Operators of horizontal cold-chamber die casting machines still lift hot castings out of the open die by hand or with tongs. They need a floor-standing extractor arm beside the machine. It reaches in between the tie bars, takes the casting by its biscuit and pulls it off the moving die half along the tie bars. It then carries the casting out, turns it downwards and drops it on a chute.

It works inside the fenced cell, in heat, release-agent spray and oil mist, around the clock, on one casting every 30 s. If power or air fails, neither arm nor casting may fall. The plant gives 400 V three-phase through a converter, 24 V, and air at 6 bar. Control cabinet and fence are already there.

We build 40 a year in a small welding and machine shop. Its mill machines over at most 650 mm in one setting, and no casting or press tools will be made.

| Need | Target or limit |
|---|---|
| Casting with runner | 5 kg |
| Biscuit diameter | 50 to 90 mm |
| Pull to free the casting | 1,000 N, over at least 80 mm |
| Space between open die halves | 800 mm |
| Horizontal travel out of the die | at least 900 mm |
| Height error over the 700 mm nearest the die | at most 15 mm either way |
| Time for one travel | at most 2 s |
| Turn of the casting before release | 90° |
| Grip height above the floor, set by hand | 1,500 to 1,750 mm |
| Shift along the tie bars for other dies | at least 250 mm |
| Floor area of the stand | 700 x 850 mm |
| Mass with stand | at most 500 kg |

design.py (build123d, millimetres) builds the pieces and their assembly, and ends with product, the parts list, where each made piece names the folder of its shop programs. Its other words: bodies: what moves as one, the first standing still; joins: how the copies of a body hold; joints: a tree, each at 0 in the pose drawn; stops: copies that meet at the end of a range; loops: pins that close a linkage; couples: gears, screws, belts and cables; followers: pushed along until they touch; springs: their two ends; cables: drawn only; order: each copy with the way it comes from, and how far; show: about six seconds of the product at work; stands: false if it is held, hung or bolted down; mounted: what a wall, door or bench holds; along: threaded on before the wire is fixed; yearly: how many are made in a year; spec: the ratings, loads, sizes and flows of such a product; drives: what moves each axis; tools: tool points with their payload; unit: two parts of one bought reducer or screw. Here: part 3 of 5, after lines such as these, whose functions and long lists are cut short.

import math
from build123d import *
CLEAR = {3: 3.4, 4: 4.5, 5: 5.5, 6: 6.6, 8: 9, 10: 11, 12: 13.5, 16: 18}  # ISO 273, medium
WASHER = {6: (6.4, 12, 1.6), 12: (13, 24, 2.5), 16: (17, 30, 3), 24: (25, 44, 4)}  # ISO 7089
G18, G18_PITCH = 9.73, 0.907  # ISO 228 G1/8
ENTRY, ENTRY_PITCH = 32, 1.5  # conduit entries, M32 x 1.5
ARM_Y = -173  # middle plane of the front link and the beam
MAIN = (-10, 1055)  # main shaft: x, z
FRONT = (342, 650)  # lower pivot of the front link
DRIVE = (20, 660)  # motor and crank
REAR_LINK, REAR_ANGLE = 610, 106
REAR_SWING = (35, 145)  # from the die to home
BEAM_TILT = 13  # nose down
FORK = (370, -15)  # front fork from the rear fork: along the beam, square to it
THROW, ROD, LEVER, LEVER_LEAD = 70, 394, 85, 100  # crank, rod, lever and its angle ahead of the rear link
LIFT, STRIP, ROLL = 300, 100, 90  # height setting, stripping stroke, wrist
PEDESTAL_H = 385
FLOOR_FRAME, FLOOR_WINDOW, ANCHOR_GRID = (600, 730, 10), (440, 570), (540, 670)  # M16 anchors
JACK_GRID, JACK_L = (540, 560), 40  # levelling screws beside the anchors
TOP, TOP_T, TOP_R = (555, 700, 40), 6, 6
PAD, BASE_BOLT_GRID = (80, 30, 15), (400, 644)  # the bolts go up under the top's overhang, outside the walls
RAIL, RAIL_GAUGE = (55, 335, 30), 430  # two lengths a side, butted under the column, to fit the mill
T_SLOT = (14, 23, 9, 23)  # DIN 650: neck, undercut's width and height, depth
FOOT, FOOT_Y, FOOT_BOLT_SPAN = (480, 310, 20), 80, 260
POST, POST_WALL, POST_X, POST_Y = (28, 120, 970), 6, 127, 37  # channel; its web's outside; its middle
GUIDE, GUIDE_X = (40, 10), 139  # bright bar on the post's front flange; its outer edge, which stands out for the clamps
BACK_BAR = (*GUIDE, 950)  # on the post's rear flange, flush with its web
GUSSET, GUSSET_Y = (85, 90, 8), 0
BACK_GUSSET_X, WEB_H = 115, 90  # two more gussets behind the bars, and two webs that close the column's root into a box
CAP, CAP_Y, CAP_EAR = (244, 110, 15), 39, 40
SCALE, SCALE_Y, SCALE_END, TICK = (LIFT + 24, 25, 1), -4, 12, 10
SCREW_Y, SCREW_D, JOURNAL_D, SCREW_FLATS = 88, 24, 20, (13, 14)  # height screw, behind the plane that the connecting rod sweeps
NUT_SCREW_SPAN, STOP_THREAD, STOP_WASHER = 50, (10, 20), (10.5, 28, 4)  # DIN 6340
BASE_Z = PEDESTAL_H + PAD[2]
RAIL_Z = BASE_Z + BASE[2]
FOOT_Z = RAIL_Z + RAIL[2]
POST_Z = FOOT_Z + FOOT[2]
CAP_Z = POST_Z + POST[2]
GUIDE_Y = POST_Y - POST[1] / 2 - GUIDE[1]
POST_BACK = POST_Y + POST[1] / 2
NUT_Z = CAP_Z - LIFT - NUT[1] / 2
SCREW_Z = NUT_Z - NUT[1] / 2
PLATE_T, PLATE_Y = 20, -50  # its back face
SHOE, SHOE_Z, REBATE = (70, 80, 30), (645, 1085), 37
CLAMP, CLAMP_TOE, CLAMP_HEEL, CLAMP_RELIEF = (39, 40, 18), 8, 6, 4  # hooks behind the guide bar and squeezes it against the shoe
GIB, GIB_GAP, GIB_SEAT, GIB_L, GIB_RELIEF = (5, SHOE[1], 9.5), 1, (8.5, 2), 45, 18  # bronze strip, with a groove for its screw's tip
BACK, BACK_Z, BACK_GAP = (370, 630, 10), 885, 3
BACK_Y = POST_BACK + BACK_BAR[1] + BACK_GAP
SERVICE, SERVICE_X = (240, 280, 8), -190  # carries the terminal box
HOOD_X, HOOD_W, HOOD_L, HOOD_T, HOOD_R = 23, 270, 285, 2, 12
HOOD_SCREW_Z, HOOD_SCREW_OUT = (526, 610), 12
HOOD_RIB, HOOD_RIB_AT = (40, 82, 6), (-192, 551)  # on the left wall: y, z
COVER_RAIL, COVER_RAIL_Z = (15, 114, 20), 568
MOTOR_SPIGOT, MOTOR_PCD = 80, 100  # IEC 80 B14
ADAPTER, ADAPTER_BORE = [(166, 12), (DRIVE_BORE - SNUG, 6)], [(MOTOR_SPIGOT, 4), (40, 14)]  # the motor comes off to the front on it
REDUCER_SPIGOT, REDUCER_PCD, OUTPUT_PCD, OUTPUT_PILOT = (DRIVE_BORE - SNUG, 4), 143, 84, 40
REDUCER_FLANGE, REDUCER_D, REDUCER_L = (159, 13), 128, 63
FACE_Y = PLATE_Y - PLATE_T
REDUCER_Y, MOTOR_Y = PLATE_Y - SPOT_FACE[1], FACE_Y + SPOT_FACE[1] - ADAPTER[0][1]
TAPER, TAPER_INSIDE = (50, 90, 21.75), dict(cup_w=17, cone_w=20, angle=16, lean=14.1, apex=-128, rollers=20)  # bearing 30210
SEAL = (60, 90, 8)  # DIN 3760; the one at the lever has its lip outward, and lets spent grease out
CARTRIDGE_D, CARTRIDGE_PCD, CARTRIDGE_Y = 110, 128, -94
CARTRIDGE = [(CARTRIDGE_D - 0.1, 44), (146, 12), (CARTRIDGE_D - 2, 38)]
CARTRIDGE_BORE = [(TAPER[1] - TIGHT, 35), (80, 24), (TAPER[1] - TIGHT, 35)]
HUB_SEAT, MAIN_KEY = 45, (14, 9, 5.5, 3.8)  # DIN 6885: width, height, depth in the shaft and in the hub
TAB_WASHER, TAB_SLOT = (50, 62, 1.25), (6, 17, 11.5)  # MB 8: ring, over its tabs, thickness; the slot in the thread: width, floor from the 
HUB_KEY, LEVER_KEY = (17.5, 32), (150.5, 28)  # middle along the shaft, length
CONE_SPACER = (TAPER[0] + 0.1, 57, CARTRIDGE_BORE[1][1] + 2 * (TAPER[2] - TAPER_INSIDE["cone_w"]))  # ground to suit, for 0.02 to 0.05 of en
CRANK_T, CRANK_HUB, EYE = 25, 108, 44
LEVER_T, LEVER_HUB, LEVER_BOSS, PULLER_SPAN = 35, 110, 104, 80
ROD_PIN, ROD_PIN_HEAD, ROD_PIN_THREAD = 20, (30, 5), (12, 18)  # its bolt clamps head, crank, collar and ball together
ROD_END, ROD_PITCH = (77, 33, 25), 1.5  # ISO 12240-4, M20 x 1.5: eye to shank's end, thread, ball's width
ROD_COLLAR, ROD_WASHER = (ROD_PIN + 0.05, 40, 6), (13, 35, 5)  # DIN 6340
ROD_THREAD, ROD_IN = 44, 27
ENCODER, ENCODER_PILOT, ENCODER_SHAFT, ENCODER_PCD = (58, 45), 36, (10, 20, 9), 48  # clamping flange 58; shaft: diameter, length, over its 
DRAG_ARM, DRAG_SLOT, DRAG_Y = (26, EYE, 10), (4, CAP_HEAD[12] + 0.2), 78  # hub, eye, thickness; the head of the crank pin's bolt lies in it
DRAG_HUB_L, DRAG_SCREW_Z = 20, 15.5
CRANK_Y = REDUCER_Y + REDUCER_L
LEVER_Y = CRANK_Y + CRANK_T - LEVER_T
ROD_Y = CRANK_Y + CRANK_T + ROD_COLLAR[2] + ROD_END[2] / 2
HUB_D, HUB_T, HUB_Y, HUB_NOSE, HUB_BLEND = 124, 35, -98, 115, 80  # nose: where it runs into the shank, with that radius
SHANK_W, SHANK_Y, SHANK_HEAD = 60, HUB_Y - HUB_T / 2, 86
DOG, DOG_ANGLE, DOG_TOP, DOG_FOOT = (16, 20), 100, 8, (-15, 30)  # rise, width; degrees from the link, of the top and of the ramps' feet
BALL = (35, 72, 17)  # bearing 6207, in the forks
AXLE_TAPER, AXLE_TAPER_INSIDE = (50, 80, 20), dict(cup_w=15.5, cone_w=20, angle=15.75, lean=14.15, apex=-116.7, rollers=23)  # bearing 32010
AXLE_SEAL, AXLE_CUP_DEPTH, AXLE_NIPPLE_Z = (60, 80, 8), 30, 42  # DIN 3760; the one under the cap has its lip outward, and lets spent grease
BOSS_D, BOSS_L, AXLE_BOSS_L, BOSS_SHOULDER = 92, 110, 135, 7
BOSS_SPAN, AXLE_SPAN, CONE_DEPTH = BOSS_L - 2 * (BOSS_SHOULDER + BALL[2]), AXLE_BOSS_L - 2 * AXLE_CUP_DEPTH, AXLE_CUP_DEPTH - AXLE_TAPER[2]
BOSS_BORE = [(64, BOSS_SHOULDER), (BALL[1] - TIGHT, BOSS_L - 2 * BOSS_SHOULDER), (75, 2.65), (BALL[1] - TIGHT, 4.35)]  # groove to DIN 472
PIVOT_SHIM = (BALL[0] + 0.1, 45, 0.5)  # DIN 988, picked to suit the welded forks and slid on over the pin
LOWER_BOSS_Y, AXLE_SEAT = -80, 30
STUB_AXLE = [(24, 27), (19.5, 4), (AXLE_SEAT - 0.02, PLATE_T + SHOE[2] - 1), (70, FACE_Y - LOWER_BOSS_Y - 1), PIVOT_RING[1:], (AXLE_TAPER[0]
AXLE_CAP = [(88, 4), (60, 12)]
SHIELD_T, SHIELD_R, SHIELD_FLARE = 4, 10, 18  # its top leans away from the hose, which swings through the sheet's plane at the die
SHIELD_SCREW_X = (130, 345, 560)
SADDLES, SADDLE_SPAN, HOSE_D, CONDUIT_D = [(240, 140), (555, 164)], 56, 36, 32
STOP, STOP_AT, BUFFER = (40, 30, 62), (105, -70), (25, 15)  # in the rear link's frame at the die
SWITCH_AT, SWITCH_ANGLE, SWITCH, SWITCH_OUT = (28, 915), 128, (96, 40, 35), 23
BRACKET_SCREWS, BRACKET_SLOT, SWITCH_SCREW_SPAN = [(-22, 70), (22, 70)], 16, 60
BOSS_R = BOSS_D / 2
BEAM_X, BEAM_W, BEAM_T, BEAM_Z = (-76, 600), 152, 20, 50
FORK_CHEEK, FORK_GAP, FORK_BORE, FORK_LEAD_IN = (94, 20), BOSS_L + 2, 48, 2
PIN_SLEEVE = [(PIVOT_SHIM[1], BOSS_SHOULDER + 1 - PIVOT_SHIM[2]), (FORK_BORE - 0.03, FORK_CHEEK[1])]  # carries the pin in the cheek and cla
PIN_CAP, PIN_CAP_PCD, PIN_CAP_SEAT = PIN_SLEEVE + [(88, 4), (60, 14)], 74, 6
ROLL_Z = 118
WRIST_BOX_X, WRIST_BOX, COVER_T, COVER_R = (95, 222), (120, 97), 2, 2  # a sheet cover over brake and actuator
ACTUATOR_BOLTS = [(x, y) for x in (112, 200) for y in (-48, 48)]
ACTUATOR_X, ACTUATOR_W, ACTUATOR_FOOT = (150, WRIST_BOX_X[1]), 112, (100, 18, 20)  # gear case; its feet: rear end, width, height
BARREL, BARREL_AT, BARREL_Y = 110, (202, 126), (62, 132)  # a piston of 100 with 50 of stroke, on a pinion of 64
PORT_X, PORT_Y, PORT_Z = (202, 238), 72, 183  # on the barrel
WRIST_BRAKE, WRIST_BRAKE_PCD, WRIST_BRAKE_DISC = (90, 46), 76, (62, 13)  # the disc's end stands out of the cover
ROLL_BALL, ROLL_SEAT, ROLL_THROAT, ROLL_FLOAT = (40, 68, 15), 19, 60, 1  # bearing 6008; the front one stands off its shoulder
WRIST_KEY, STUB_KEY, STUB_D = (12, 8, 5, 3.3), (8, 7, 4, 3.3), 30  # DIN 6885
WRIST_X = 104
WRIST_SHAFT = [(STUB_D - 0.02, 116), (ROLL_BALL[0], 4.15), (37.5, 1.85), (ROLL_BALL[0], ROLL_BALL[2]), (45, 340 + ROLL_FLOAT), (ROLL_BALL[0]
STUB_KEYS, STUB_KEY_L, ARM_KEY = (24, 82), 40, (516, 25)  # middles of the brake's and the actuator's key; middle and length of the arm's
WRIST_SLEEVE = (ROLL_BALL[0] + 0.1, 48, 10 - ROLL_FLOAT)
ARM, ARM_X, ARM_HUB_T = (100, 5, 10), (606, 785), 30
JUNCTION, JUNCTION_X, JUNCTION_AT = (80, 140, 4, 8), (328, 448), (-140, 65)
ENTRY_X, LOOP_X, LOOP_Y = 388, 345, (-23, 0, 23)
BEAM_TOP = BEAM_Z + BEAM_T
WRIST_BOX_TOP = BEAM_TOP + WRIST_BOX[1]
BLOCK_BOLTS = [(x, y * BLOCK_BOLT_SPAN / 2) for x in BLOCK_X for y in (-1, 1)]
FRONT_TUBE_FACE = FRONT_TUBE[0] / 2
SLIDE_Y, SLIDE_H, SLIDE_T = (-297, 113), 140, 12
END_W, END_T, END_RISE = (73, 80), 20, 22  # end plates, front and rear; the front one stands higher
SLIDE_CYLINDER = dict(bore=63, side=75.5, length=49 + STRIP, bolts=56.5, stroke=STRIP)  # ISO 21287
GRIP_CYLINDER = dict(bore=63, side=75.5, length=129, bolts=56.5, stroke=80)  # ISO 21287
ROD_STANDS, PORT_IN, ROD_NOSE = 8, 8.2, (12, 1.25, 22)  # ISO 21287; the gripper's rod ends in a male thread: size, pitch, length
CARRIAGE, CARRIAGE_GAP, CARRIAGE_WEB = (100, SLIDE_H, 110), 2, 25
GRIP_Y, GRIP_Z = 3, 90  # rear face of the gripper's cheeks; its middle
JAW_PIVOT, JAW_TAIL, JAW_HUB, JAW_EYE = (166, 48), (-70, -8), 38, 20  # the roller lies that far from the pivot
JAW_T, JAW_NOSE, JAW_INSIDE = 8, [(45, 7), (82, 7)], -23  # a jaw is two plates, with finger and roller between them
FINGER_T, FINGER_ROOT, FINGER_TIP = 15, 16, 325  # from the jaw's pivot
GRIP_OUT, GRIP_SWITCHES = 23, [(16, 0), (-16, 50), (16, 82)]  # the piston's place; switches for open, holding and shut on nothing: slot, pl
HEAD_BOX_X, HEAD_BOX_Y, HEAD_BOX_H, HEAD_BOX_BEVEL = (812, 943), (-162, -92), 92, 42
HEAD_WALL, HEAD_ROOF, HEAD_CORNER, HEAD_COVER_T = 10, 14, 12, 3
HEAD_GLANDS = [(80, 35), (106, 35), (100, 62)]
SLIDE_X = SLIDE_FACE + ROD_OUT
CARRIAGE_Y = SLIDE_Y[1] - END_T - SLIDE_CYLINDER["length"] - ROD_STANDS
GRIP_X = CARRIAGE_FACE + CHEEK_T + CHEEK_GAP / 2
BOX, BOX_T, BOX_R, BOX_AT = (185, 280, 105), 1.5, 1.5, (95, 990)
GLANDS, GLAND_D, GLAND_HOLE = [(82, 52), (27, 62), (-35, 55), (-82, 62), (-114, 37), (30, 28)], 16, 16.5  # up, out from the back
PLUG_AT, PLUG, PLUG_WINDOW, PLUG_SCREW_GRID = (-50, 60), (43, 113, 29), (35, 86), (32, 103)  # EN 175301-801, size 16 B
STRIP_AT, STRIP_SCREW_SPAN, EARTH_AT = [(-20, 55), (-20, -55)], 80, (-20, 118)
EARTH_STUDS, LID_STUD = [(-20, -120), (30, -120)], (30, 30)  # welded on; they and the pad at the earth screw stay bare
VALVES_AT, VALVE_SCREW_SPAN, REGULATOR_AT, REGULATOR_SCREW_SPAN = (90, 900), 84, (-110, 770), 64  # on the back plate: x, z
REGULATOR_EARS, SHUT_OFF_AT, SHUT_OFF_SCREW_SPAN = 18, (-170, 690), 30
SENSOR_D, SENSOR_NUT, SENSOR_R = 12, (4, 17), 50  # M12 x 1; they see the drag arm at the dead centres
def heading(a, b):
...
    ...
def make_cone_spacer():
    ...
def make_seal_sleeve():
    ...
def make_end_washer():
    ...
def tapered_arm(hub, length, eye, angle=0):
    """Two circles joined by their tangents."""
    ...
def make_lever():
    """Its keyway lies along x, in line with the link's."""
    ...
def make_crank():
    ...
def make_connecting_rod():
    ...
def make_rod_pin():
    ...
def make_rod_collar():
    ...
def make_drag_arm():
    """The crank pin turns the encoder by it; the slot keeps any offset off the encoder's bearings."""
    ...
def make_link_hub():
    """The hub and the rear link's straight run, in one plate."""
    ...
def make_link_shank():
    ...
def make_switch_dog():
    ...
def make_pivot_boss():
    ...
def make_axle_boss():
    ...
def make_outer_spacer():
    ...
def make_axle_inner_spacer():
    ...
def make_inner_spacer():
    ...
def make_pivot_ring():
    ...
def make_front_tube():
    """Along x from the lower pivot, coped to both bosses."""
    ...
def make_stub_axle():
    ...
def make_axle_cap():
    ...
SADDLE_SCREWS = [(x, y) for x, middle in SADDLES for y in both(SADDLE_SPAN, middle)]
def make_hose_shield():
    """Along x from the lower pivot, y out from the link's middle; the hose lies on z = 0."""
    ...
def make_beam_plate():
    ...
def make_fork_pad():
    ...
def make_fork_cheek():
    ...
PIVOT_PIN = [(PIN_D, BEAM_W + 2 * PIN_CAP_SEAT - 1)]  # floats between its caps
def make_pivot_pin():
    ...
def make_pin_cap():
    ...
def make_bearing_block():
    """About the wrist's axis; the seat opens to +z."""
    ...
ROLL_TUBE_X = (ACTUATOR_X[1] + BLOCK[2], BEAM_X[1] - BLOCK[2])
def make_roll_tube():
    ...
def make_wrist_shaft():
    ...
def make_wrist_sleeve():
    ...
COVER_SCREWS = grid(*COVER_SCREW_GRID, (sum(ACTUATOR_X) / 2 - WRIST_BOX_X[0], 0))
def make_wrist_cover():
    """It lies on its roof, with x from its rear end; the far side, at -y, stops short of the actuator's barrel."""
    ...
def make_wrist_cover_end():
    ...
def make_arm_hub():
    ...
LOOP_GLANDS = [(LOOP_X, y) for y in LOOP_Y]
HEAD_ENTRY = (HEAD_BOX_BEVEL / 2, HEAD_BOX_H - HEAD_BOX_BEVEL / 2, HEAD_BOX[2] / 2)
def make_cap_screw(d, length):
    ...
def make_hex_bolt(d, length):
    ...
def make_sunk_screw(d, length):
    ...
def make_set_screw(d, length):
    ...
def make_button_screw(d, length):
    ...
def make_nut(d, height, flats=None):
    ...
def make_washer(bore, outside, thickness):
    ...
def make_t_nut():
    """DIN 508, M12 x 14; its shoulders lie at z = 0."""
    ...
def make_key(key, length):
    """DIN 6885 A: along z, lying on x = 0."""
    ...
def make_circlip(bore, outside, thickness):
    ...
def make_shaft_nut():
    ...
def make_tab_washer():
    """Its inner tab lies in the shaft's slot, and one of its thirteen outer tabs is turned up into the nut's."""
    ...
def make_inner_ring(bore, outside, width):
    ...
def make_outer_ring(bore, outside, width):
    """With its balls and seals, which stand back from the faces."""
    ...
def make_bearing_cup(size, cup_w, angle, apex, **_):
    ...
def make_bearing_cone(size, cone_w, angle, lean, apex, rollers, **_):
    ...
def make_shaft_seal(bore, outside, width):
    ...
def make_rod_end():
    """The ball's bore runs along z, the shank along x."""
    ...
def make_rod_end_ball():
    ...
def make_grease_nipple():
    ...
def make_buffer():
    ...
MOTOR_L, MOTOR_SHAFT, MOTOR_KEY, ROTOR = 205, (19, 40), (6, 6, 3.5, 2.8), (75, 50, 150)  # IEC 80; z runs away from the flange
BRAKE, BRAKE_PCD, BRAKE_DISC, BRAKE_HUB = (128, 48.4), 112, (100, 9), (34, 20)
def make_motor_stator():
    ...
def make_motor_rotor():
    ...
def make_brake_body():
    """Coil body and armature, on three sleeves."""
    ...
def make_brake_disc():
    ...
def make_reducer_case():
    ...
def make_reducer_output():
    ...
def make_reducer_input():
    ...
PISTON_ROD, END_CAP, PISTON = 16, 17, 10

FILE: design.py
def make_cylinder_rod(bore, side, length, bolts, stroke, male=False):
    with BuildPart() as rod:
        stud(bore - 0.1, END_CAP, END_CAP + PISTON)
        stud(PISTON_ROD, END_CAP, length + ROD_STANDS)
        with on_top(length + ROD_STANDS, [(0, 0)]):
            if male:
                stud(ROD_NOSE[0], 0, ROD_NOSE[2])
            else:
                drilled(10, 16)
    return rod.part


def make_reed_switch():
    with BuildPart() as switch:
        Box(6, 25, 5, align=LOW)
    return switch.part


TUBE_D, ELBOW_Z, ELBOW_OUT = 8, 12, 20


def make_straight_fitting():
    with BuildPart() as fitting:
        stud(G18, -6, 0)
        hexagon(14, 0, 8)
        stud(13, 8, ELBOW_OUT)
        stud(TUBE_D + 0.2, 4, ELBOW_OUT, Mode.SUBTRACT)
    return fitting.part


def make_elbow():
    """The tube leaves along +x."""
    with BuildPart() as elbow:
        stud(G18, -6, 0)
        hexagon(13, 0, 5)
        stud(13.5, 5, ELBOW_Z + 7)
        with facing(RIGHT, [(0, 0, ELBOW_Z)]):
            stud(13, 0, ELBOW_OUT)
            stud(TUBE_D + 0.2, 6, ELBOW_OUT, Mode.SUBTRACT)
    return elbow.part


PINION_HUB, PINION = 44, (64, 36)
ACTUATOR_TOP, BRAKE_ENTRY, SWITCH_ENTRY = WRIST_BOX_TOP - COVER_T, (24, 68), 18  # the brake's entry: from its face, out from its axis
COVER_THREADS = [(WRIST_BOX_X[0] + x, y) for x, y in COVER_SCREWS]
BRAKE_THREADS = circle(WRIST_BRAKE_PCD, 4, 45, (0, ROLL_Z))


def make_actuator_body():
    """In the beam's frame: the gear case on two feet, and the barrel on its far side."""
    side, (x, z) = ACTUATOR_W / 2, BARREL_AT
    with BuildPart() as body:
        block(ACTUATOR_X, both(ACTUATOR_W), (BEAM_TOP, ACTUATOR_TOP))
        for y in both(ACTUATOR_W - ACTUATOR_FOOT[1]):
            block((ACTUATOR_FOOT[0], ACTUATOR_X[0]), both(ACTUATOR_FOOT[1], y), (BEAM_TOP, BEAM_TOP + ACTUATOR_FOOT[2]))
        block(ACTUATOR_X, (side, BARREL_Y[0]), (BEAM_TOP + ACTUATOR_FOOT[2], ACTUATOR_TOP - 3))
        with facing(AWAY, [(x, 0, z)]):
            stud(BARREL, *BARREL_Y)
        block((PORT_X[0] - 10, PORT_X[1] + 10), both(20, PORT_Y), (z, PORT_Z))
        with facing(RIGHT, [(x, sum(BARREL_Y) / 2, z)]):
            stud(15, 0, BARREL / 2 + SWITCH_ENTRY)  # plug of the switches
        with facing(RIGHT, [(ACTUATOR_X[1], 0, ROLL_Z)]):
            stud(ROLL_BALL[1] - 0.07, 0, ROLL_SEAT - ROLL_BALL[2])  # pilot
            stud(ROLL_THROAT, -3, ROLL_SEAT, Mode.SUBTRACT)
        with facing(RIGHT, [(sum(ACTUATOR_X) / 2, 0, ROLL_Z)]):
            stud(PINION_HUB + 0.1, *both(ACTUATOR_X[1] - ACTUATOR_X[0]), Mode.SUBTRACT)
            stud(PINION[0] + 0.2, *both(PINION[1] + 0.2), Mode.SUBTRACT)
        with on_top(BEAM_TOP, ACTUATOR_BOLTS, DOWN):
            drilled(8, 17)
        with on_top(ACTUATOR_TOP, COVER_THREADS):
            drilled(4, 10)
        with facing(LEFT, [(ACTUATOR_X[0], *point) for point in BRAKE_THREADS]):
            drilled(6, 16)
        with on_top(PORT_Z, [(port, PORT_Y) for port in PORT_X]):
            drilled(G18, 7.5)
    return body.part


def make_actuator_rotor():
    """The hollow pinion, about its middle."""
    length = ACTUATOR_X[1] - ACTUATOR_X[0] - 6
    with BuildPart() as rotor:
        stud(PINION_HUB, *both(length))
        stud(PINION[0], *both(PINION[1]))
        stud(STUB_D, *both(length), Mode.SUBTRACT)
        hub_keyway(STUB_D, STUB_KEY, length, -length / 2)
    return rotor.part


def make_wrist_brake_body():
    """Coil, springs and toothed armature; z = 0 lies on the actuator, and the lead leaves along x."""
    d, length = WRIST_BRAKE
    with BuildPart() as body:
        stud(d, 0, length)
        with facing(RIGHT, [(0, 0, BRAKE_ENTRY[0])]):
            stud(12, 0, BRAKE_ENTRY[1])  # cable gland
        stud(PINION_HUB + 0.1, 0, length, Mode.SUBTRACT)
        stud(PINION_HUB + 8.1, 9.9, 20.1, Mode.SUBTRACT)  # bearing
        with on_top(length, circle(WRIST_BRAKE_PCD, 4, 45)):
            drilled(CLEAR[6], length)
    return body.part


def make_wrist_brake_hub():
    """With the toothed disc."""
    length = WRIST_BRAKE[1]
    with BuildPart() as hub:
        stud(PINION_HUB, 1, length + 1)
        stud(PINION_HUB + 8, 10, 20)
        stud(WRIST_BRAKE_DISC[0], length + 0.2, length + WRIST_BRAKE_DISC[1])
        stud(STUB_D, 0, length + 2, Mode.SUBTRACT)
        hub_keyway(STUB_D, STUB_KEY, length)
    return hub.part


def make_rating_plate():
    with BuildPart() as plate:
        Box(104, 29, 0.8, align=LOW)
    return plate.part


MANIFOLD, VALVE, CHECK_PLATE, AIR_IN = (100, 110, 40), (18, 60, 27), 22, -30


def make_valve_terminal():
    """Three valves on a manifold, whose six lines leave through one entry below; each stands on a check-valve plate."""
    foot = MANIFOLD[2] + CHECK_PLATE
    with BuildPart() as terminal:
        Box(*MANIFOLD, align=LOW)
        for x in (-22, 0, 22):
            block(both(VALVE[0] + 2, x), both(VALVE[1] + 10, -15), (MANIFOLD[2], foot))
            block(both(VALVE[0], x), both(VALVE[1], -15), (foot, foot + VALVE[2]))
            block(both(VALVE[0] - 1, x), (15, 50), (foot, foot + VALVE[2] + 8))  # coils and plug
        with on_top(MANIFOLD[2], [(x, 0) for x in both(VALVE_SCREW_SPAN)]):
            drilled(CLEAR[6], MANIFOLD[2])
        with facing(NEAR, [(0, -MANIFOLD[1] / 2, MANIFOLD[2] - 17)]):
            drilled(ENTRY, 14)
        with facing(RIGHT, [(MANIFOLD[0] / 2, AIR_IN, MANIFOLD[2] / 2)]):
            stud(16, 0, 15)  # supply
    return terminal.part


INLET_L = 105


def make_filter_regulator():
    with BuildPart() as unit:
        block(both(REGULATOR_SCREW_SPAN + 16), both(20, REGULATOR_EARS), (0, 5))
        Box(48, 48, 54, align=LOW)
        with facing(AWAY, [(0, 0, 30)]):
            stud(36, 24, 66)  # knob
            stud(42, -100, -24)  # bowl
            stud(12, -112, -100)  # drain
        stud(40, 54, 72)  # gauge
        with facing(RIGHT, [(0, 0, 30)]):
            stud(16, -40, 0)  # outlet
            stud(20, 0, INLET_L)  # hose coupling
        with on_top(5, [(x, REGULATOR_EARS) for x in both(REGULATOR_SCREW_SPAN)]):
            drilled(CLEAR[6], 5)
    return unit.part


SHUT_OFF = (20, 70)  # its body, out from the screws


def make_shut_off_valve():
    with BuildPart() as valve:
        block((-10, SHUT_OFF[0]), both(44), (0, 5))
        block(SHUT_OFF, both(44), (-18, 26))
        block((SHUT_OFF[0] + 4, SHUT_OFF[0] + 34), (22, 36), (-16, 14))  # plugs of the coil and the pressure switch
        with facing(RIGHT, [(SHUT_OFF[1], 0, 4)]):
            stud(22, 0, 14)  # silencer
        with facing(NEAR, [(sum(SHUT_OFF) / 2, -22, 4)]):
            stud(30, 0, 20)  # soft-start stage
            stud(8, 20, 26)  # its throttle
        with on_top(26, [(sum(SHUT_OFF) / 2, y) for y in both(22)]):
            stud(16, 0, 14)  # inlet and outlet
        with on_top(5, [(0, y) for y in both(SHUT_OFF_SCREW_SPAN)]):
            drilled(CLEAR[6], 5)
    return valve.part


FITTING_L, GUARD_RIBS, GUARD_PITCH = 34, 5, 7


def make_hose_fitting(d, ribs=0):
    with BuildPart() as fitting:
        stud(ENTRY, -10, 0)
        hexagon(41, 0, 8)
        stud(d + 6, 8, FITTING_L)
        for k in range(ribs):  # bend guard
            stud(d + 2, FITTING_L + k * GUARD_PITCH, FITTING_L + (k + 1) * GUARD_PITCH)
            stud(d + 6, FITTING_L + (k + 0.5) * GUARD_PITCH, FITTING_L + (k + 1) * GUARD_PITCH)
        stud(26, -10, 10, Mode.SUBTRACT)
        stud(d + 0.5, 10, FITTING_L + ribs * GUARD_PITCH, Mode.SUBTRACT)
    return fitting.part


def make_saddle():
    """With its rubber lining, which is squeezed on the hose."""
    r, t, lining = HOSE_D / 2, 2, 1.5
    with BuildPart() as saddle:
        with BuildSketch(Plane.YZ):
            SlotCenterToCenter(2 * r, 2 * (r + lining + t), rotation=90)
            Rectangle(SADDLE_SPAN + 14, 2 * t)
            SlotCenterToCenter(2 * r - 1, 2 * r - 0.5, rotation=90, mode=Mode.SUBTRACT)
            Rectangle(2 * SADDLE_SPAN, SADDLE_SPAN, align=(Align.CENTER, Align.MIN), mode=Mode.INTERSECT)
        extrude(amount=10, both=True)
        with on_top(t, [(0, y) for y in both(SADDLE_SPAN)]):
            drilled(CLEAR[4], t)
    return saddle.part


# ================================================================ electrics
LEVER_PIVOT, ROLLER_AT, ROLLER_D = (56, 0), (40, 5), 16


def make_switch_body():
    with BuildPart() as body:
        Box(*SWITCH, align=LOW)
        fillet(body.edges().filter_by(Axis.Z), 3)
        block((SWITCH[0] / 2, LEVER_PIVOT[0] + 8), both(20), (0, 12))  # head
        with Locations(LEVER_PIVOT):
            stud(6, 12, 30)
            stud(10, 28.2, 31)
        with facing(LEFT, [(-SWITCH[0] / 2, 0, SWITCH[2] / 2)]):
            stud(16, 0, 12)  # cable entry
        with facing(NEAR, [(x, -SWITCH[1] / 2, SWITCH[2] / 2) for x in both(SWITCH_SCREW_SPAN)]):
            drilled(CLEAR[5], SWITCH[1])
    return body.part


def make_switch_lever():
    with BuildPart() as lever:
        with BuildSketch(Plane.XY.offset(20)):
            SlotCenterPoint((ROLLER_AT[0] / 2, ROLLER_AT[1] / 2), ROLLER_AT, 10)
        extrude(amount=6)
        stud(13, 12.1, 28.1)
        with Locations(ROLLER_AT):
            stud(ROLLER_D, 16, 30)
        stud(6.1, 0, 30, Mode.SUBTRACT)
    return lever.part


SENSOR_L = 50


def make_proximity_switch():
    with BuildPart() as switch:
        stud(SENSOR_D, 0, SENSOR_L)
    return switch.part


def make_encoder_body():
    """z = 0 lies on the back plate; the plug points along x."""
    with BuildPart() as body:
        stud(ENCODER_PILOT, -BACK[2], 0)
        stud(ENCODER[0], 0, ENCODER[1])
        with facing(RIGHT, [(0, 0, ENCODER[1] - 12)]):
            stud(15, 0, ENCODER[0] / 2 + 18)
        stud(ENCODER_SHAFT[0] + 0.1, -BACK[2], 12.1, Mode.SUBTRACT)
        stud(20.1, -5.1, 5.1, Mode.SUBTRACT)  # bearings
        with on_top(0, circle(ENCODER_PCD, 3, -90), DOWN):
            drilled(4, 8)
    return body.part


def make_encoder_shaft():
    d, length, flat = ENCODER_SHAFT
    end = -BACK[2] - length
    with BuildPart() as shaft:
        stud(d - 0.02, end, 12)
        stud(20, -5, 5)
        block((d / 2 - flat, -d), both(d), (end, end + 15), Mode.SUBTRACT)
    return shaft.part


def make_gland():
    with BuildPart() as gland:
        stud(GLAND_D, -8, 0)
        hexagon(19, 0, 4)
        stud(15, 4, 7)
        hexagon(19, 7, 18)
        stud(17, 18, 22)
        stud(10.5, -8, 22, Mode.SUBTRACT)
    return gland.part


def make_socket():
    """Sixteen poles and earth; the long side lies along y."""
    with BuildPart() as socket:
        Box(*PLUG[:2], 4, align=LOW)
        Box(PLUG[0], PLUG_WINDOW[1] + 6, PLUG[2] / 2, align=LOW)
        Box(PLUG_WINDOW[0] - 2, PLUG_WINDOW[1] - 2, 14, align=HIGH)
        with on_top(4, grid(*PLUG_SCREW_GRID)):
            drilled(4.6, 4)
    return socket.part


def make_plug():
    with BuildPart() as plug:
        block(both(PLUG[0]), both(PLUG_WINDOW[1] + 6), (PLUG[2] / 2, PLUG[2] + 36))
        fillet(plug.edges().group_by(Axis.Z)[-1], 8)
        with facing(NEAR, [(0, -PLUG_WINDOW[1] / 2 - 3, PLUG[2] + 12)]):
            stud(28, 0, 22)  # cable entry
    return plug.part


def make_terminal_strip():
    """Ten poles along y."""
    with BuildPart() as strip:
        Box(16.5, 95, 13, align=LOW)
        with on_top(13, STRIP_HOLES):
            drilled(3.2, 13)
        with on_top(13, [(x, 8 * k - 36) for k in range(10) for x in (-4.8, 4.8)]):
            drilled(4, 3)
    return strip.part


BUNDLE = [(10, 7), (7, -1.7), (7, -9)]  # the leads of motor, brake and home switch: diameter, place across the bundle


def make_cable_tie():
    (big, first), _, (small, last) = BUNDLE
    with BuildPart() as tie:
        extrude(Pos(first, 0) * (tapered_arm(big + 2.6, first - last, small + 2.6, 180) - tapered_arm(big - 0.4, first - last, small - 0.4, 180)), amount=2.4, both=True)
        block((first + big / 2 + 0.3, first + big / 2 + 6), both(8), both(7.9))  # head
    return tie.part


def make_earth_tag():
    with BuildPart() as tag:
        stud(12, 0, 1)
        block((0, 20), both(5), (0, 1))
        block((11, 20), both(5), (0, 4))
        stud(6.4, 0, 1, Mode.SUBTRACT)
    return tag.part


# ================================================================ frames
def front(point, y, turn=0):
    """On a face that looks to the front, at x and z."""
    return Location((point[0], y, point[1]), (90, 0, turn))

def behind(point, y, turn=0):
    """On a face that looks to the back; the turn is as seen from the front."""
    return Location((point[0], y, point[1]), (-90, 0, -turn))


def at(point, way, x=None):
    return Plane(point, x_dir=x, z_dir=way).location


FLIP = Rot(180, 0, 0)
REAR_FRAME = front(MAIN, 0, REAR_ANGLE)  # x along the link, z toward the front
FRONT_FRAME = front(FRONT, ARM_Y, FRONT_ANGLE)
SHIELD_FRAME = FRONT_FRAME * at((0, -FRONT_TUBE_FACE, 0), NEAR, RIGHT)
BEAM = Location((REAR_FORK[0], ARM_Y, REAR_FORK[1]), (0, BEAM_TILT, 0))
SHAFT_FRAME = behind(MAIN, HUB_Y - HUB_T, REAR_ANGLE)
CRANK_FRAME = behind(DRIVE, REDUCER_Y, CRANK_ANGLE)
ROD_FRAME = behind(CRANK_PIN, ROD_Y, heading(CRANK_PIN, LEVER_PIN))
MOTOR_FRAME = front(DRIVE, MOTOR_Y)
ENCODER_FRAME, DRAG_FRAME = behind(DRIVE, BACK_Y + BACK[2]), behind(DRIVE, DRAG_Y, CRANK_ANGLE)
STOP_FRAME = front(MAIN, FACE_Y, REAR_SWING[0]) * Pos(*STOP_AT)
SWITCH_FRAME = front(SWITCH_AT, FACE_Y, SWITCH_ANGLE)
SERVICE_FRAME = at((SERVICE_X, *BOX_AT), LEFT, NEAR)
BOX_FRAME = SERVICE_FRAME * Pos(0, 0, SERVICE[2])
LID_FRAME = BOX_FRAME * Pos(0, 0, BOX[2] + BOX_T) * FLIP
STUDS = [BOX_FRAME * Location((*point, BOX_T), 180) for point in EARTH_STUDS] + [LID_FRAME * Location((*LID_STUD, BOX_T), 90)]
VALVE_FRAME, REGULATOR_FRAME, SHUT_OFF_FRAME = [behind(point, BACK_Y + BACK[2], 180) for point in (VALVES_AT, REGULATOR_AT, SHUT_OFF_AT)]
PLUG_FRAME = BOX_FRAME * at((-BOX[0] / 2, *PLUG_AT), LEFT, UP)
JUNCTION_FRAME = BEAM * Pos(0, *JUNCTION_AT)
SLIDE_FRAME = BEAM * front((SLIDE_X, ROLL_Z), 0)  # z toward the fingers
SLIDE_CYLINDER_FRAME = SLIDE_FRAME * Pos(0, 0, END_T - SLIDE_Y[1])
CARRIAGE_FRAME = SLIDE_FRAME * Pos(0, 0, -CARRIAGE_Y)
HEAD_FRAME = BEAM * front((HEAD_BOX_X[0], ROLL_Z + CARRIAGE[1] / 2), HEAD_BOX_Y[1])
GRIPPER = BEAM * at((GRIP_X, GRIP_Y, GRIP_Z), LEFT, NEAR)
GRIP_CYLINDER_FRAME = GRIPPER * at((-GRIP_CYLINDER["length"], 0, 0), RIGHT, AWAY)
JAWS = [GRIPPER * side * Pos(*JAW_PIVOT) for side in (Location(), FLIP)]
ROLLERS_AT = [jaw * Pos(*JAW_TAIL) for jaw in JAWS]
JAW_PLATE_Z = (FINGER_T / 2, -FINGER_T / 2 - JAW_T)
PADS = [jaw * at((PAD_X, y, side * FINGER_T / 2), NEAR, (side, 0, 0)) for jaw, y in zip(JAWS, PAD_Y) for side in (1, -1)]
FORKS = [BEAM * front(point, 0) for point in ((0, 0), FORK)]
BOSSES, AXLE_BOSS = [fork * Pos(0, 0, -BOSS_L / 2) for fork in FORKS], front(FRONT, LOWER_BOSS_Y, FRONT_ANGLE)
CHEEKS = [fork * Rot(0, turn, 0) * Pos(0, 0, FORK_GAP / 2) for fork in FORKS for turn in (0, 180)]
BALL_Z = (BOSS_SHOULDER, BOSS_SHOULDER + BALL[2] + BOSS_SPAN)
AXLE_CUPS = [AXLE_BOSS * Pos(0, 0, AXLE_CUP_DEPTH) * FLIP, AXLE_BOSS * Pos(0, 0, AXLE_BOSS_L - AXLE_CUP_DEPTH)]
NIPPLES = [behind(MAIN, CARTRIDGE_Y) * at((0, -CARTRIDGE[1][0] / 2, NIPPLE_Z), NEAR), AXLE_BOSS * at((-BOSS_R, 0, AXLE_NIPPLE_Z), LEFT)]
CUPS = [front(MAIN, CARTRIDGE_Y + CARTRIDGE_BORE[0][1]), behind(MAIN, CARTRIDGE_Y + length_of(CARTRIDGE_BORE[:2]))]
ROD_PINS = [behind(point, CRANK_Y) for point in (CRANK_PIN, LEVER_PIN)]
BALL_TOP = CRANK_T + ROD_COLLAR[2] + ROD_END[2]
ROD_ENDS = [ROD_FRAME, ROD_FRAME * Location((ROD, 0, 0), 180)]
FOOT_BOLTS = grid(RAIL_GAUGE, FOOT_BOLT_SPAN, (0, FOOT_Y))
HOOD_SCREWS = [at((HOOD_X + side * HOOD_W / 2, FACE_Y - HOOD_SCREW_OUT, z), (side, 0, 0)) for side in (-1, 1) for z in HOOD_SCREW_Z]
GLAND_PLACES = [BOX_FRAME * at((BOX[0] / 2, y, z), RIGHT) for y, z in GLANDS]
SENSOR_Y = DRAG_Y + DRAG_ARM[2] + 2
GIBS = [at((side * GUIDE_X, GUIDE_Y + GUIDE[1] / 2, z), (side, 0, 0), UP) for side, _, z in SHOES[::3]]
CLAMP_Y = GUIDE_Y + GUIDE[1] + CLAMP[2]
CABLE_TIES = [at(point, run, (-run[2], 0, run[0])) for point, run in (((-246, -67, 850), (0, -0.15, -1)), ((-230, -83, 740), (0.45, -0.1, -1)), ((-168, -85, 664), (1, 0, -0.5)))]
HOSE_ENDS = [VALVE_FRAME * at((0, -MANIFOLD[1] / 2, MANIFOLD[2] - 17), NEAR, RIGHT), JUNCTION_FRAME * at((ENTRY_X, 0, -JUNCTION[1] / 2), DOWN)]
CONDUIT_ENDS = [JUNCTION_FRAME * at((ENTRY_X, 0, JUNCTION[1] / 2), UP), HEAD_FRAME * at(HEAD_ENTRY, (-1, 1, 0))]
ROLL_PORTS = [BEAM * Pos(x, PORT_Y, PORT_Z) for x in PORT_X]
WRIST_BRAKE_FRAME = BEAM * at((ACTUATOR_X[0], 0, ROLL_Z), LEFT, AWAY)
COVER_FRAME = BEAM * Pos(WRIST_BOX_X[0], 0, WRIST_BOX_TOP) * FLIP
SLIDE_ELBOWS = [SLIDE_CYLINDER_FRAME * at((SLIDE_CYLINDER["side"] / 2, 0, z), RIGHT, AWAY) for z in (PORT_IN, SLIDE_CYLINDER["length"] - PORT_IN)]
GRIP_ELBOWS = [GRIP_CYLINDER_FRAME * at((GRIP_CYLINDER["side"] / 2, 0, z), RIGHT, UP) for z in (PORT_IN, GRIP_CYLINDER["length"] - PORT_IN)]
SLIDE_SWITCH_PLACES = [SLIDE_CYLINDER_FRAME * at((SLIDE_CYLINDER["side"] / 2, 16, END_CAP + PISTON / 2 + z), RIGHT, AWAY) for z in (0, STRIP)]
GRIP_SWITCH_PLACES = [GRIP_CYLINDER_FRAME * at((GRIP_CYLINDER["side"] / 2, y, END_CAP + PISTON / 2 + z), RIGHT, AWAY) for y, z in GRIP_SWITCHES]


def on_axis(x):
    """On the wrist's axis: z along the beam, y up."""
    return BEAM * at((x, 0, ROLL_Z), RIGHT, AWAY)


HEAD_GLAND_PLACES = [HEAD_FRAME * Pos(*point, -HEAD_COVER_T) * FLIP for point in HEAD_GLANDS]
STRIPS = [BOX_FRAME * Pos(*point, BOX_T) for point in STRIP_AT] + [JUNCTION_FRAME * at((JUNCTION_X[1], 0, 0), LEFT, NEAR)]
LOOP_PLACES = [JUNCTION_FRAME * Pos(*point, JUNCTION[1] / 2) for point in LOOP_GLANDS]


def copies(piece, places):
    return [place * piece for place in places]


def spread(frame, points, z=0, turn=Location()):
    return [frame * Pos(*point, z) * turn for point in points]


if __name__ == "__main__":
    ground = Location()
    roll_balls = [on_axis(ACTUATOR_X[1] + ROLL_SEAT - ROLL_BALL[2]), on_axis(BEAM_X[1] - ROLL_SEAT + ROLL_FLOAT)]
    assembly = Compound(children=[
        ground * make_floor_frame(),  # Floor frame-1
        *copies(make_hex_bolt(16, JACK_L), spread(ground, grid(*JACK_GRID), JACK_L)),  # Jack screw
        *copies(make_nut(16, 8), spread(ground, grid(*JACK_GRID), FLOOR_FRAME[2])),  # Jack nut
        *copies(make_pedestal_wall(), [Location((0, 0, FLOOR_FRAME[2]), turn) for turn in (0, 180)]),  # Pedestal wall
        Pos(0, 0, PEDESTAL_H) * FLIP * make_pedestal_top(),  # Pedestal top-1
        *copies(make_top_corner(), spread(ground, grid(TOP[0] - TOP_T - TOP_R, TOP[1] - TOP_T - TOP_R), PEDESTAL_H - TOP[2])),  # Top corner
        *copies(make_levelling_pad(), spread(ground, grid(*BASE_BOLT_GRID), PEDESTAL_H)),  # Levelling pad
        Pos(0, 0, BASE_Z) * make_base_plate(),  # Base plate-1
        Pos(0, 0, RAIL_Z) * make_base_deck(),  # Base deck-1
        *copies(make_rail(), spread(ground, grid(RAIL_GAUGE, RAIL[1]), RAIL_Z)),  # Rail
        *copies(make_washer(*WASHER[16]), spread(ground, grid(*BASE_BOLT_GRID), PEDESTAL_H - TOP_T, FLIP)),  # Base washer
        *copies(make_cap_screw(16, 40), spread(ground, grid(*BASE_BOLT_GRID), PEDESTAL_H - TOP_T - WASHER[16][2], FLIP)),  # Base bolt
        *copies(make_t_nut(), spread(ground, FOOT_BOLTS, FOOT_Z - T_SLOT[3] + T_SLOT[2])),  # T-nut
        Pos(0, FOOT_Y, FOOT_Z) * make_column_foot(),  # Column foot-1
        *copies(make_post(), [Location((side * POST_X, POST_Y, POST_Z), 90 + 90 * side) for side in (-1, 1)]),  # Post
        *copies(make_guide_bar(), [Pos(side * (GUIDE_X - GUIDE[0] / 2), GUIDE_Y + GUIDE[1] / 2, POST_Z) for side in (-1, 1)]),  # Guide bar
        *copies(make_back_bar(), [Pos(x, POST_BACK + BACK_BAR[1] / 2, POST_Z) for x in both(2 * POST_X - BACK_BAR[0])]),  # Back bar
        *copies(make_column_web(), [front((0, POST_Z + WEB_H / 2), y) for y in (POST_BACK - POST[1] + POST_WALL, POST_BACK)]),  # Column web
        *copies(make_gusset(), [at((side * POST_X, GUSSET_Y + side * GUSSET[2] / 2, POST_Z), (0, -side, 0), (side, 0, 0)) for side in (-1, 1)]
                + [at((x - GUSSET[2] / 2, POST_BACK + BACK_BAR[1], POST_Z), RIGHT, AWAY) for x in both(2 * BACK_GUSSET_X)]),  # Gusset
        Pos(0, CAP_Y, CAP_Z) * make_column_cap(),  # Column cap-1
        *copies(make_washer(*WASHER[12]), spread(ground, FOOT_BOLTS, POST_Z)),  # Foot washer
        *copies(make_hex_bolt(12, 40), spread(ground, FOOT_BOLTS, POST_Z + WASHER[12][2])),  # Foot bolt
        at((-POST_X, SCALE_Y, SCALE_Z), LEFT, UP) * make_height_scale(),  # Height scale-1
        *copies(make_button_screw(4, 6), [at((-POST_X - SCALE[2], SCALE_Y, z), LEFT) for z in SCALE_SCREW_Z]),  # Scale screw
        Pos(0, SCREW_Y, SCREW_Z) * make_height_screw(),  # Height screw-1
        Pos(0, SCREW_Y, CAP_Z + CAP[2]) * ring(21, 35, 3),  # Thrust washer-1
        Pos(0, SCREW_Y, CAP_Z + CAP[2] + 3) * ring(JOURNAL_D, 35, 7),  # Thrust race-1
        *copies(make_nut(20, 10), [Pos(0, SCREW_Y, CAP_Z + CAP[2] + z) for z in (10, 20)]),  # Screw locknut
        Pos(0, SCREW_Y, SCREW_Z) * FLIP * make_washer(*STOP_WASHER),  # Stop washer-1
        Pos(0, SCREW_Y, SCREW_Z - STOP_WASHER[2]) * FLIP * make_cap_screw(10, 20),  # Stop screw-1
        Pos(0, SCREW_Y, NUT_Z) * make_height_nut(),  # Height nut-1

        front((0, 0), PLATE_Y) * make_housing_plate(),  # Housing plate-1
        front((0, 0), PLATE_Y) * make_rear_wing(),  # Rear wing-1
        front((0, 0), PLATE_Y) * make_pivot_wing(),  # Pivot wing-1
        front((0, 0), PLATE_Y + SHOE[2]) * make_wing_brace(),  # Wing brace-1
        *copies(make_guide_shoe(), [behind((side * x, z), PLATE_Y, 90 - 90 * side) for side, x, z in SHOES]),  # Guide shoe
        SERVICE_FRAME * make_service_plate(),  # Service plate-1
        *copies(make_cover_rail(), [front((HOOD_X + side * (HOOD_W / 2 - HOOD_T - COVER_RAIL[0] / 2), COVER_RAIL_Z), FACE_Y) for side in (-1, 1)]),  # Cover rail
        STOP_FRAME * make_stop_block(),  # Stop block-1
        STOP_FRAME * at((0, STOP[1] / 2, FACE_Y - SHANK_Y), AWAY) * make_buffer(),  # Buffer-1
        *copies(make_tie_spacer(), [behind(point, PLATE_Y + SHOE[2]) for point in TIES]),  # Tie spacer
        front((0, 0), BACK_Y + BACK[2]) * make_back_plate(),  # Back plate-1
        *copies(make_washer(*WASHER[12]), [behind(point, BACK_Y + BACK[2]) for point in TIES]),  # Tie washer
        *copies(make_cap_screw(12, 160), [behind(point, BACK_Y + BACK[2] + WASHER[12][2]) for point in TIES]),  # Tie bolt
        *copies(make_way_clamp(), [behind((side * (GUIDE_X - CLAMP_TOE), z), GUIDE_Y + GUIDE[1], 90 - 90 * side) for (side, *_), (_, z) in zip(SHOES, CLAMPS)]),  # Way clamp
        *copies(make_washer(*WASHER[12]), [behind(point, CLAMP_Y) for point in CLAMPS]),  # Clamp washer
        *copies(make_cap_screw(12, 40), [behind(point, CLAMP_Y + WASHER[12][2]) for point in CLAMPS]),  # Clamp screw
        *copies(make_gib_strip(), GIBS),  # Gib strip
        *copies(make_hex_bolt(8, GIB_L), [gib * Pos(0, 0, GIB[0] - GIB_SEAT[1] + GIB_L) for gib in GIBS]),  # Gib screw
        *copies(make_nut(8, 4), [gib * Pos(0, 0, GIB[0] + GIB_GAP + SHOE[0] - REBATE) for gib in GIBS]),  # Gib nut
        *copies(make_cap_screw(10, 25), [behind(point, BACK_Y + BACK[2]) for point in NUT_SCREWS]),  # Nut screw
        *copies(make_proximity_switch(), [behind(point, SENSOR_Y) for point in SENSORS]),  # Crank switch
        *copies(make_nut(SENSOR_D, *SENSOR_NUT), [behind(point, y) for y in (BACK_Y - SENSOR_NUT[0], BACK_Y + BACK[2]) for point in SENSORS]),  # Switch nut
        ENCODER_FRAME * make_encoder_body(),  # Encoder body-1
        behind(DRIVE, BACK_Y + BACK[2], CRANK_ANGLE) * make_encoder_shaft(),  # Encoder shaft-1
        *copies(make_cap_screw(4, 16), [front(point, BACK_Y) for point in circle(ENCODER_PCD, 3, 90, DRIVE)]),  # Encoder screw
        DRAG_FRAME * make_drag_arm(),  # Drag arm-1
        DRAG_FRAME * at((ENCODER_SHAFT[0] / 2 - ENCODER_SHAFT[2] - 8, 0, DRAG_SCREW_Z), LEFT) * make_set_screw(4, 8),  # Drag screw-1
        front((HOOD_X, 0), FACE_Y) * make_hood(),  # Hood-1
        front((HOOD_X, 0), FACE_Y - HOOD_L + HOOD_T) * make_hood_end(),  # Hood end-1
        at((HOOD_X - HOOD_W / 2, *HOOD_RIB_AT), LEFT, NEAR) * make_hood_rib(),  # Hood rib-1
        *copies(make_button_screw(6, 12), HOOD_SCREWS),  # Hood screw

        MOTOR_FRAME * make_motor_stator(),  # Motor stator-1
        MOTOR_FRAME * make_motor_rotor(),  # Motor rotor-1
        behind(DRIVE, MOTOR_Y) * make_motor_adapter(),  # Motor adapter-1
        *copies(make_sunk_screw(6, 30), [behind(point, MOTOR_Y + length_of(ADAPTER)) for point in circle(MOTOR_PCD, 4, 45, DRIVE)]),  # Motor screw
        *copies(make_cap_screw(6, 25), [front(point, MOTOR_Y) for point in ADAPTER_HOLES]),  # Adapter screw
        MOTOR_FRAME * Pos(0, 0, MOTOR_L) * make_brake_body(),  # Brake body-1
        MOTOR_FRAME * Pos(0, 0, MOTOR_L) * make_brake_disc(),  # Brake disc-1
        *copies(make_cap_screw(6, 60), spread(MOTOR_FRAME, circle(BRAKE_PCD, 3, 90), MOTOR_L + BRAKE[1])),  # Brake screw
        behind(DRIVE, REDUCER_Y) * make_reducer_case(),  # Reducer case-1
        behind(DRIVE, REDUCER_Y) * make_reducer_input(),  # Reducer input-1
        CRANK_FRAME * make_reducer_output(),  # Reducer output-1
        *copies(make_cap_screw(8, 30), spread(behind(DRIVE, REDUCER_Y), circle(REDUCER_PCD, 8, 22.5), REDUCER_FLANGE[1])),  # Reducer screw
        CRANK_FRAME * Pos(0, 0, REDUCER_L) * make_crank(),  # Crank-1
        *copies(make_cap_screw(8, 30), spread(CRANK_FRAME, circle(OUTPUT_PCD, 6, 30), REDUCER_L + CRANK_T - 8.5)),  # Crank screw
        *copies(make_rod_pin(), [pin * Pos(0, 0, -ROD_PIN_HEAD[1]) for pin in ROD_PINS]),  # Rod pin
        *copies(make_rod_collar(), [pin * Pos(0, 0, CRANK_T) for pin in ROD_PINS]),  # Rod collar
        *copies(make_washer(*ROD_WASHER), [pin * Pos(0, 0, BALL_TOP) for pin in ROD_PINS]),  # Rod washer
        *copies(make_cap_screw(12, 20), [pin * Pos(0, 0, BALL_TOP + ROD_WASHER[2]) for pin in ROD_PINS]),  # Rod bolt
        *copies(make_rod_end(), ROD_ENDS),  # Rod end
        *copies(make_rod_end_ball(), ROD_ENDS),  # Rod end ball
        *copies(make_nut(20, 10), [end * at((ROD_END[0], 0, 0), RIGHT, AWAY) for end in ROD_ENDS]),  # Rod nut
        ROD_FRAME * at((ROD_END[0] - ROD_IN, 0, 0), RIGHT) * make_connecting_rod(),  # Connecting rod-1

        behind(MAIN, CARTRIDGE_Y) * make_bearing_housing(),  # Bearing housing-1
        *copies(make_cap_screw(8, 30), [behind(point, PLATE_Y + CARTRIDGE[1][1]) for point in circle(CARTRIDGE_PCD, 6, 0, MAIN)]),  # Housing screw
        *copies(make_grease_nipple(), NIPPLES),  # Grease nipple
        *copies(make_bearing_cup(TAPER, **TAPER_INSIDE), CUPS),  # Bearing cup
        *copies(make_bearing_cone(TAPER, **TAPER_INSIDE), CUPS),  # Bearing cone
        *copies(make_shaft_seal(*SEAL), [behind(MAIN, CARTRIDGE_Y + 1), behind(MAIN, CARTRIDGE_Y + length_of(CARTRIDGE) - 1 - SEAL[2])]),  # Shaft seal
        SHAFT_FRAME * make_main_shaft(),  # Main shaft-1
        CUPS[1] * Pos(0, 0, TAPER[2]) * make_seal_sleeve(),  # Seal sleeve-1
        CUPS[1] * Pos(0, 0, TAPER[2] - TAPER_INSIDE["cone_w"] - CONE_SPACER[2]) * make_cone_spacer(),  # Cone spacer-1
        SHAFT_FRAME * Pos(HUB_SEAT / 2 - MAIN_KEY[2], 0, HUB_KEY[0]) * make_key(MAIN_KEY, HUB_KEY[1]),  # Hub key-1
        SHAFT_FRAME * Pos(HUB_SEAT / 2 - MAIN_KEY[2], 0, LEVER_KEY[0]) * make_key(MAIN_KEY, LEVER_KEY[1]),  # Lever key-1
        behind(MAIN, LEVER_Y, REAR_ANGLE) * make_lever(),  # Lever-1
        behind(MAIN, LEVER_Y + LEVER_T, REAR_ANGLE) * make_tab_washer(),  # Tab washer-1
        behind(MAIN, LEVER_Y + LEVER_T + TAB_WASHER[2], REAR_ANGLE) * make_shaft_nut(),  # Shaft nut-1

        REAR_FRAME * Pos(0, 0, -HUB_Y) * make_link_hub(),  # Link hub-1
        REAR_FRAME * at((0, SHANK_W / 2, -SHANK_Y), NEAR, RIGHT) * make_link_shank(),  # Link shank-1
        REAR_FRAME * Location((0, 0, -SHANK_Y - DOG[1] / 2), DOG_ANGLE) * make_switch_dog(),  # Switch dog-1
        REAR_FRAME * Rot(0, 0, DOG_ANGLE) * at((HUB_D / 2 + DOG[0] - 6.5, 0, -SHANK_Y), RIGHT) * make_cap_screw(6, 20),  # Dog screw-1
        FRONT_FRAME * make_front_tube(),  # Front tube-1
        *copies(make_pivot_boss(), BOSSES),  # Pivot boss
        *copies(make_outer_ring(*BALL), [boss * Pos(0, 0, z) for boss in BOSSES for z in BALL_Z]),  # Pivot outer ring
        *copies(make_inner_ring(*BALL), [boss * Pos(0, 0, z) for boss in BOSSES for z in BALL_Z]),  # Pivot inner ring
        *copies(make_outer_spacer(), [boss * Pos(0, 0, BOSS_SHOULDER + BALL[2]) for boss in BOSSES]),  # Outer spacer
        *copies(make_inner_spacer(), [boss * Pos(0, 0, BOSS_SHOULDER + BALL[2]) for boss in BOSSES]),  # Inner spacer
        *copies(make_circlip(63, BOSS_BORE[2][0], 2.5), [boss * Pos(0, 0, BOSS_L - BOSS_SHOULDER) for boss in BOSSES]),  # Pivot circlip
        *copies(make_washer(*PIVOT_SHIM), [boss * Pos(0, 0, z) for boss in BOSSES for z in (BOSS_SHOULDER - PIVOT_SHIM[2], BOSS_L - BOSS_SHOULDER)]),  # Pivot shim
        AXLE_BOSS * make_axle_boss(),  # Axle boss-1
        *copies(make_bearing_cup(AXLE_TAPER, **AXLE_TAPER_INSIDE), AXLE_CUPS),  # Axle cup
        *copies(make_bearing_cone(AXLE_TAPER, **AXLE_TAPER_INSIDE), AXLE_CUPS),  # Axle cone
        *copies(make_shaft_seal(*AXLE_SEAL), [AXLE_BOSS * Pos(0, 0, z) for z in (1, AXLE_BOSS_L - 1 - AXLE_SEAL[2])]),  # Axle seal
        AXLE_BOSS * Pos(0, 0, AXLE_CUP_DEPTH) * make_axle_inner_spacer(),  # Axle inner spacer-1
        AXLE_BOSS * Pos(0, 0, AXLE_BOSS_L - CONE_DEPTH) * make_pivot_ring(),  # Pivot ring-1
        front(FRONT, FACE_Y + length_of(STUB_AXLE[:3])) * make_stub_axle(),  # Stub axle-1
        behind(FRONT, PLATE_Y + SHOE[2]) * make_washer(*WASHER[24]),  # Axle washer-1
        behind(FRONT, PLATE_Y + SHOE[2] + WASHER[24][2]) * make_nut(24, 21.5),  # Axle nut-1
        AXLE_BOSS * Pos(0, 0, AXLE_BOSS_L + 1) * make_axle_cap(),  # Axle cap-1
        AXLE_BOSS * Pos(0, 0, AXLE_BOSS_L + 1 + length_of(AXLE_CAP)) * make_sunk_screw(12, 40),  # Axle screw-1
        SHIELD_FRAME * make_hose_shield(),  # Hose shield-1
        *copies(make_button_screw(5, 10), spread(SHIELD_FRAME, [(x, 0) for x in SHIELD_SCREW_X], SHIELD_T)),  # Shield screw
        *copies(make_saddle(), spread(SHIELD_FRAME, SADDLES, 0, FLIP)),  # Hose saddle
        *copies(make_button_screw(4, 6), spread(SHIELD_FRAME, SADDLE_SCREWS, -2, FLIP)),  # Saddle screw

        BEAM * Pos(0, 0, BEAM_Z) * make_beam_plate(),  # Beam plate-1
        BEAM * Pos(FORK[0], 0, BEAM_Z + FORK[1]) * make_fork_pad(),  # Fork pad-1
        *copies(make_fork_cheek(), CHEEKS),  # Fork cheek

        *copies(make_pivot_pin(), [fork * Pos(0, 0, -PIVOT_PIN[0][1] / 2) for fork in FORKS]),  # Pivot pin
        *copies(make_pin_cap(), [cheek * Pos(0, 0, -PIN_SLEEVE[0][1]) for cheek in CHEEKS]),  # Pin cap
        *copies(make_button_screw(5, 16), [place for cheek in CHEEKS for place in spread(cheek, circle(PIN_CAP_PCD, 4, 45), FORK_CHEEK[1] + PIN_CAP[2][1])]),  # Cap screw
        *copies(make_bearing_block(), [on_axis(ROLL_TUBE_X[0]) * Rot(0, 180, 0), on_axis(ROLL_TUBE_X[1])]),  # Bearing block
        BEAM * Pos(0, 0, ROLL_Z) * make_roll_tube(),  # Roll tube-1
        *copies(make_hex_bolt(10, 35), spread(BEAM, BLOCK_BOLTS, BEAM_Z, FLIP)),  # Block bolt
        BEAM * make_actuator_body(),  # Wrist actuator-1
        on_axis(sum(ACTUATOR_X) / 2) * make_actuator_rotor(),  # Wrist rotor-1
        BEAM * front((WRIST_BOX_X[1] - 55, ROLL_Z + 2), -WRIST_BOX[0] / 2) * make_rating_plate(),  # Rating plate-1
        *copies(make_hex_bolt(8, 35), spread(BEAM, ACTUATOR_BOLTS, BEAM_Z, FLIP)),  # Actuator bolt
        WRIST_BRAKE_FRAME * make_wrist_brake_body(),  # Wrist brake body-1
        WRIST_BRAKE_FRAME * make_wrist_brake_hub(),  # Wrist brake hub-1
        *copies(make_cap_screw(6, 60), spread(WRIST_BRAKE_FRAME, circle(WRIST_BRAKE_PCD, 4, 45), WRIST_BRAKE[1])),  # Wrist brake screw
        COVER_FRAME * make_wrist_cover(),  # Wrist cover-1
        COVER_FRAME * Plane.YZ.location * make_wrist_cover_end(),  # Wrist cover end-1
        *copies(make_button_screw(4, 10), spread(COVER_FRAME, COVER_SCREWS, 0, FLIP)),  # Wrist cover screw
        *copies(make_outer_ring(*ROLL_BALL), roll_balls),  # Wrist outer ring
        *copies(make_inner_ring(*ROLL_BALL), roll_balls),  # Wrist inner ring
        on_axis(WRIST_X) * make_wrist_shaft(),  # Wrist shaft-1
        roll_balls[0] * FLIP * make_circlip(WRIST_SHAFT[2][0], 47, 1.75),  # Wrist circlip-1
        *copies(make_key(STUB_KEY, STUB_KEY_L), [on_axis(WRIST_X + x) * Pos(STUB_D / 2 - STUB_KEY[2], 0) for x in STUB_KEYS]),  # Rotor key
        on_axis(WRIST_X + ARM_KEY[0]) * Pos(ROLL_BALL[0] / 2 - WRIST_KEY[2], 0) * make_key(WRIST_KEY, ARM_KEY[1]),  # Arm key-1
        on_axis(ARM_X[0] - WRIST_SLEEVE[2]) * make_wrist_sleeve(),  # Wrist sleeve-1
        on_axis(ARM_X[0]) * make_arm_hub(),  # Arm hub-1
        on_axis(ARM_X[0] + ARM_HUB_T) * make_end_washer(),  # End washer-1
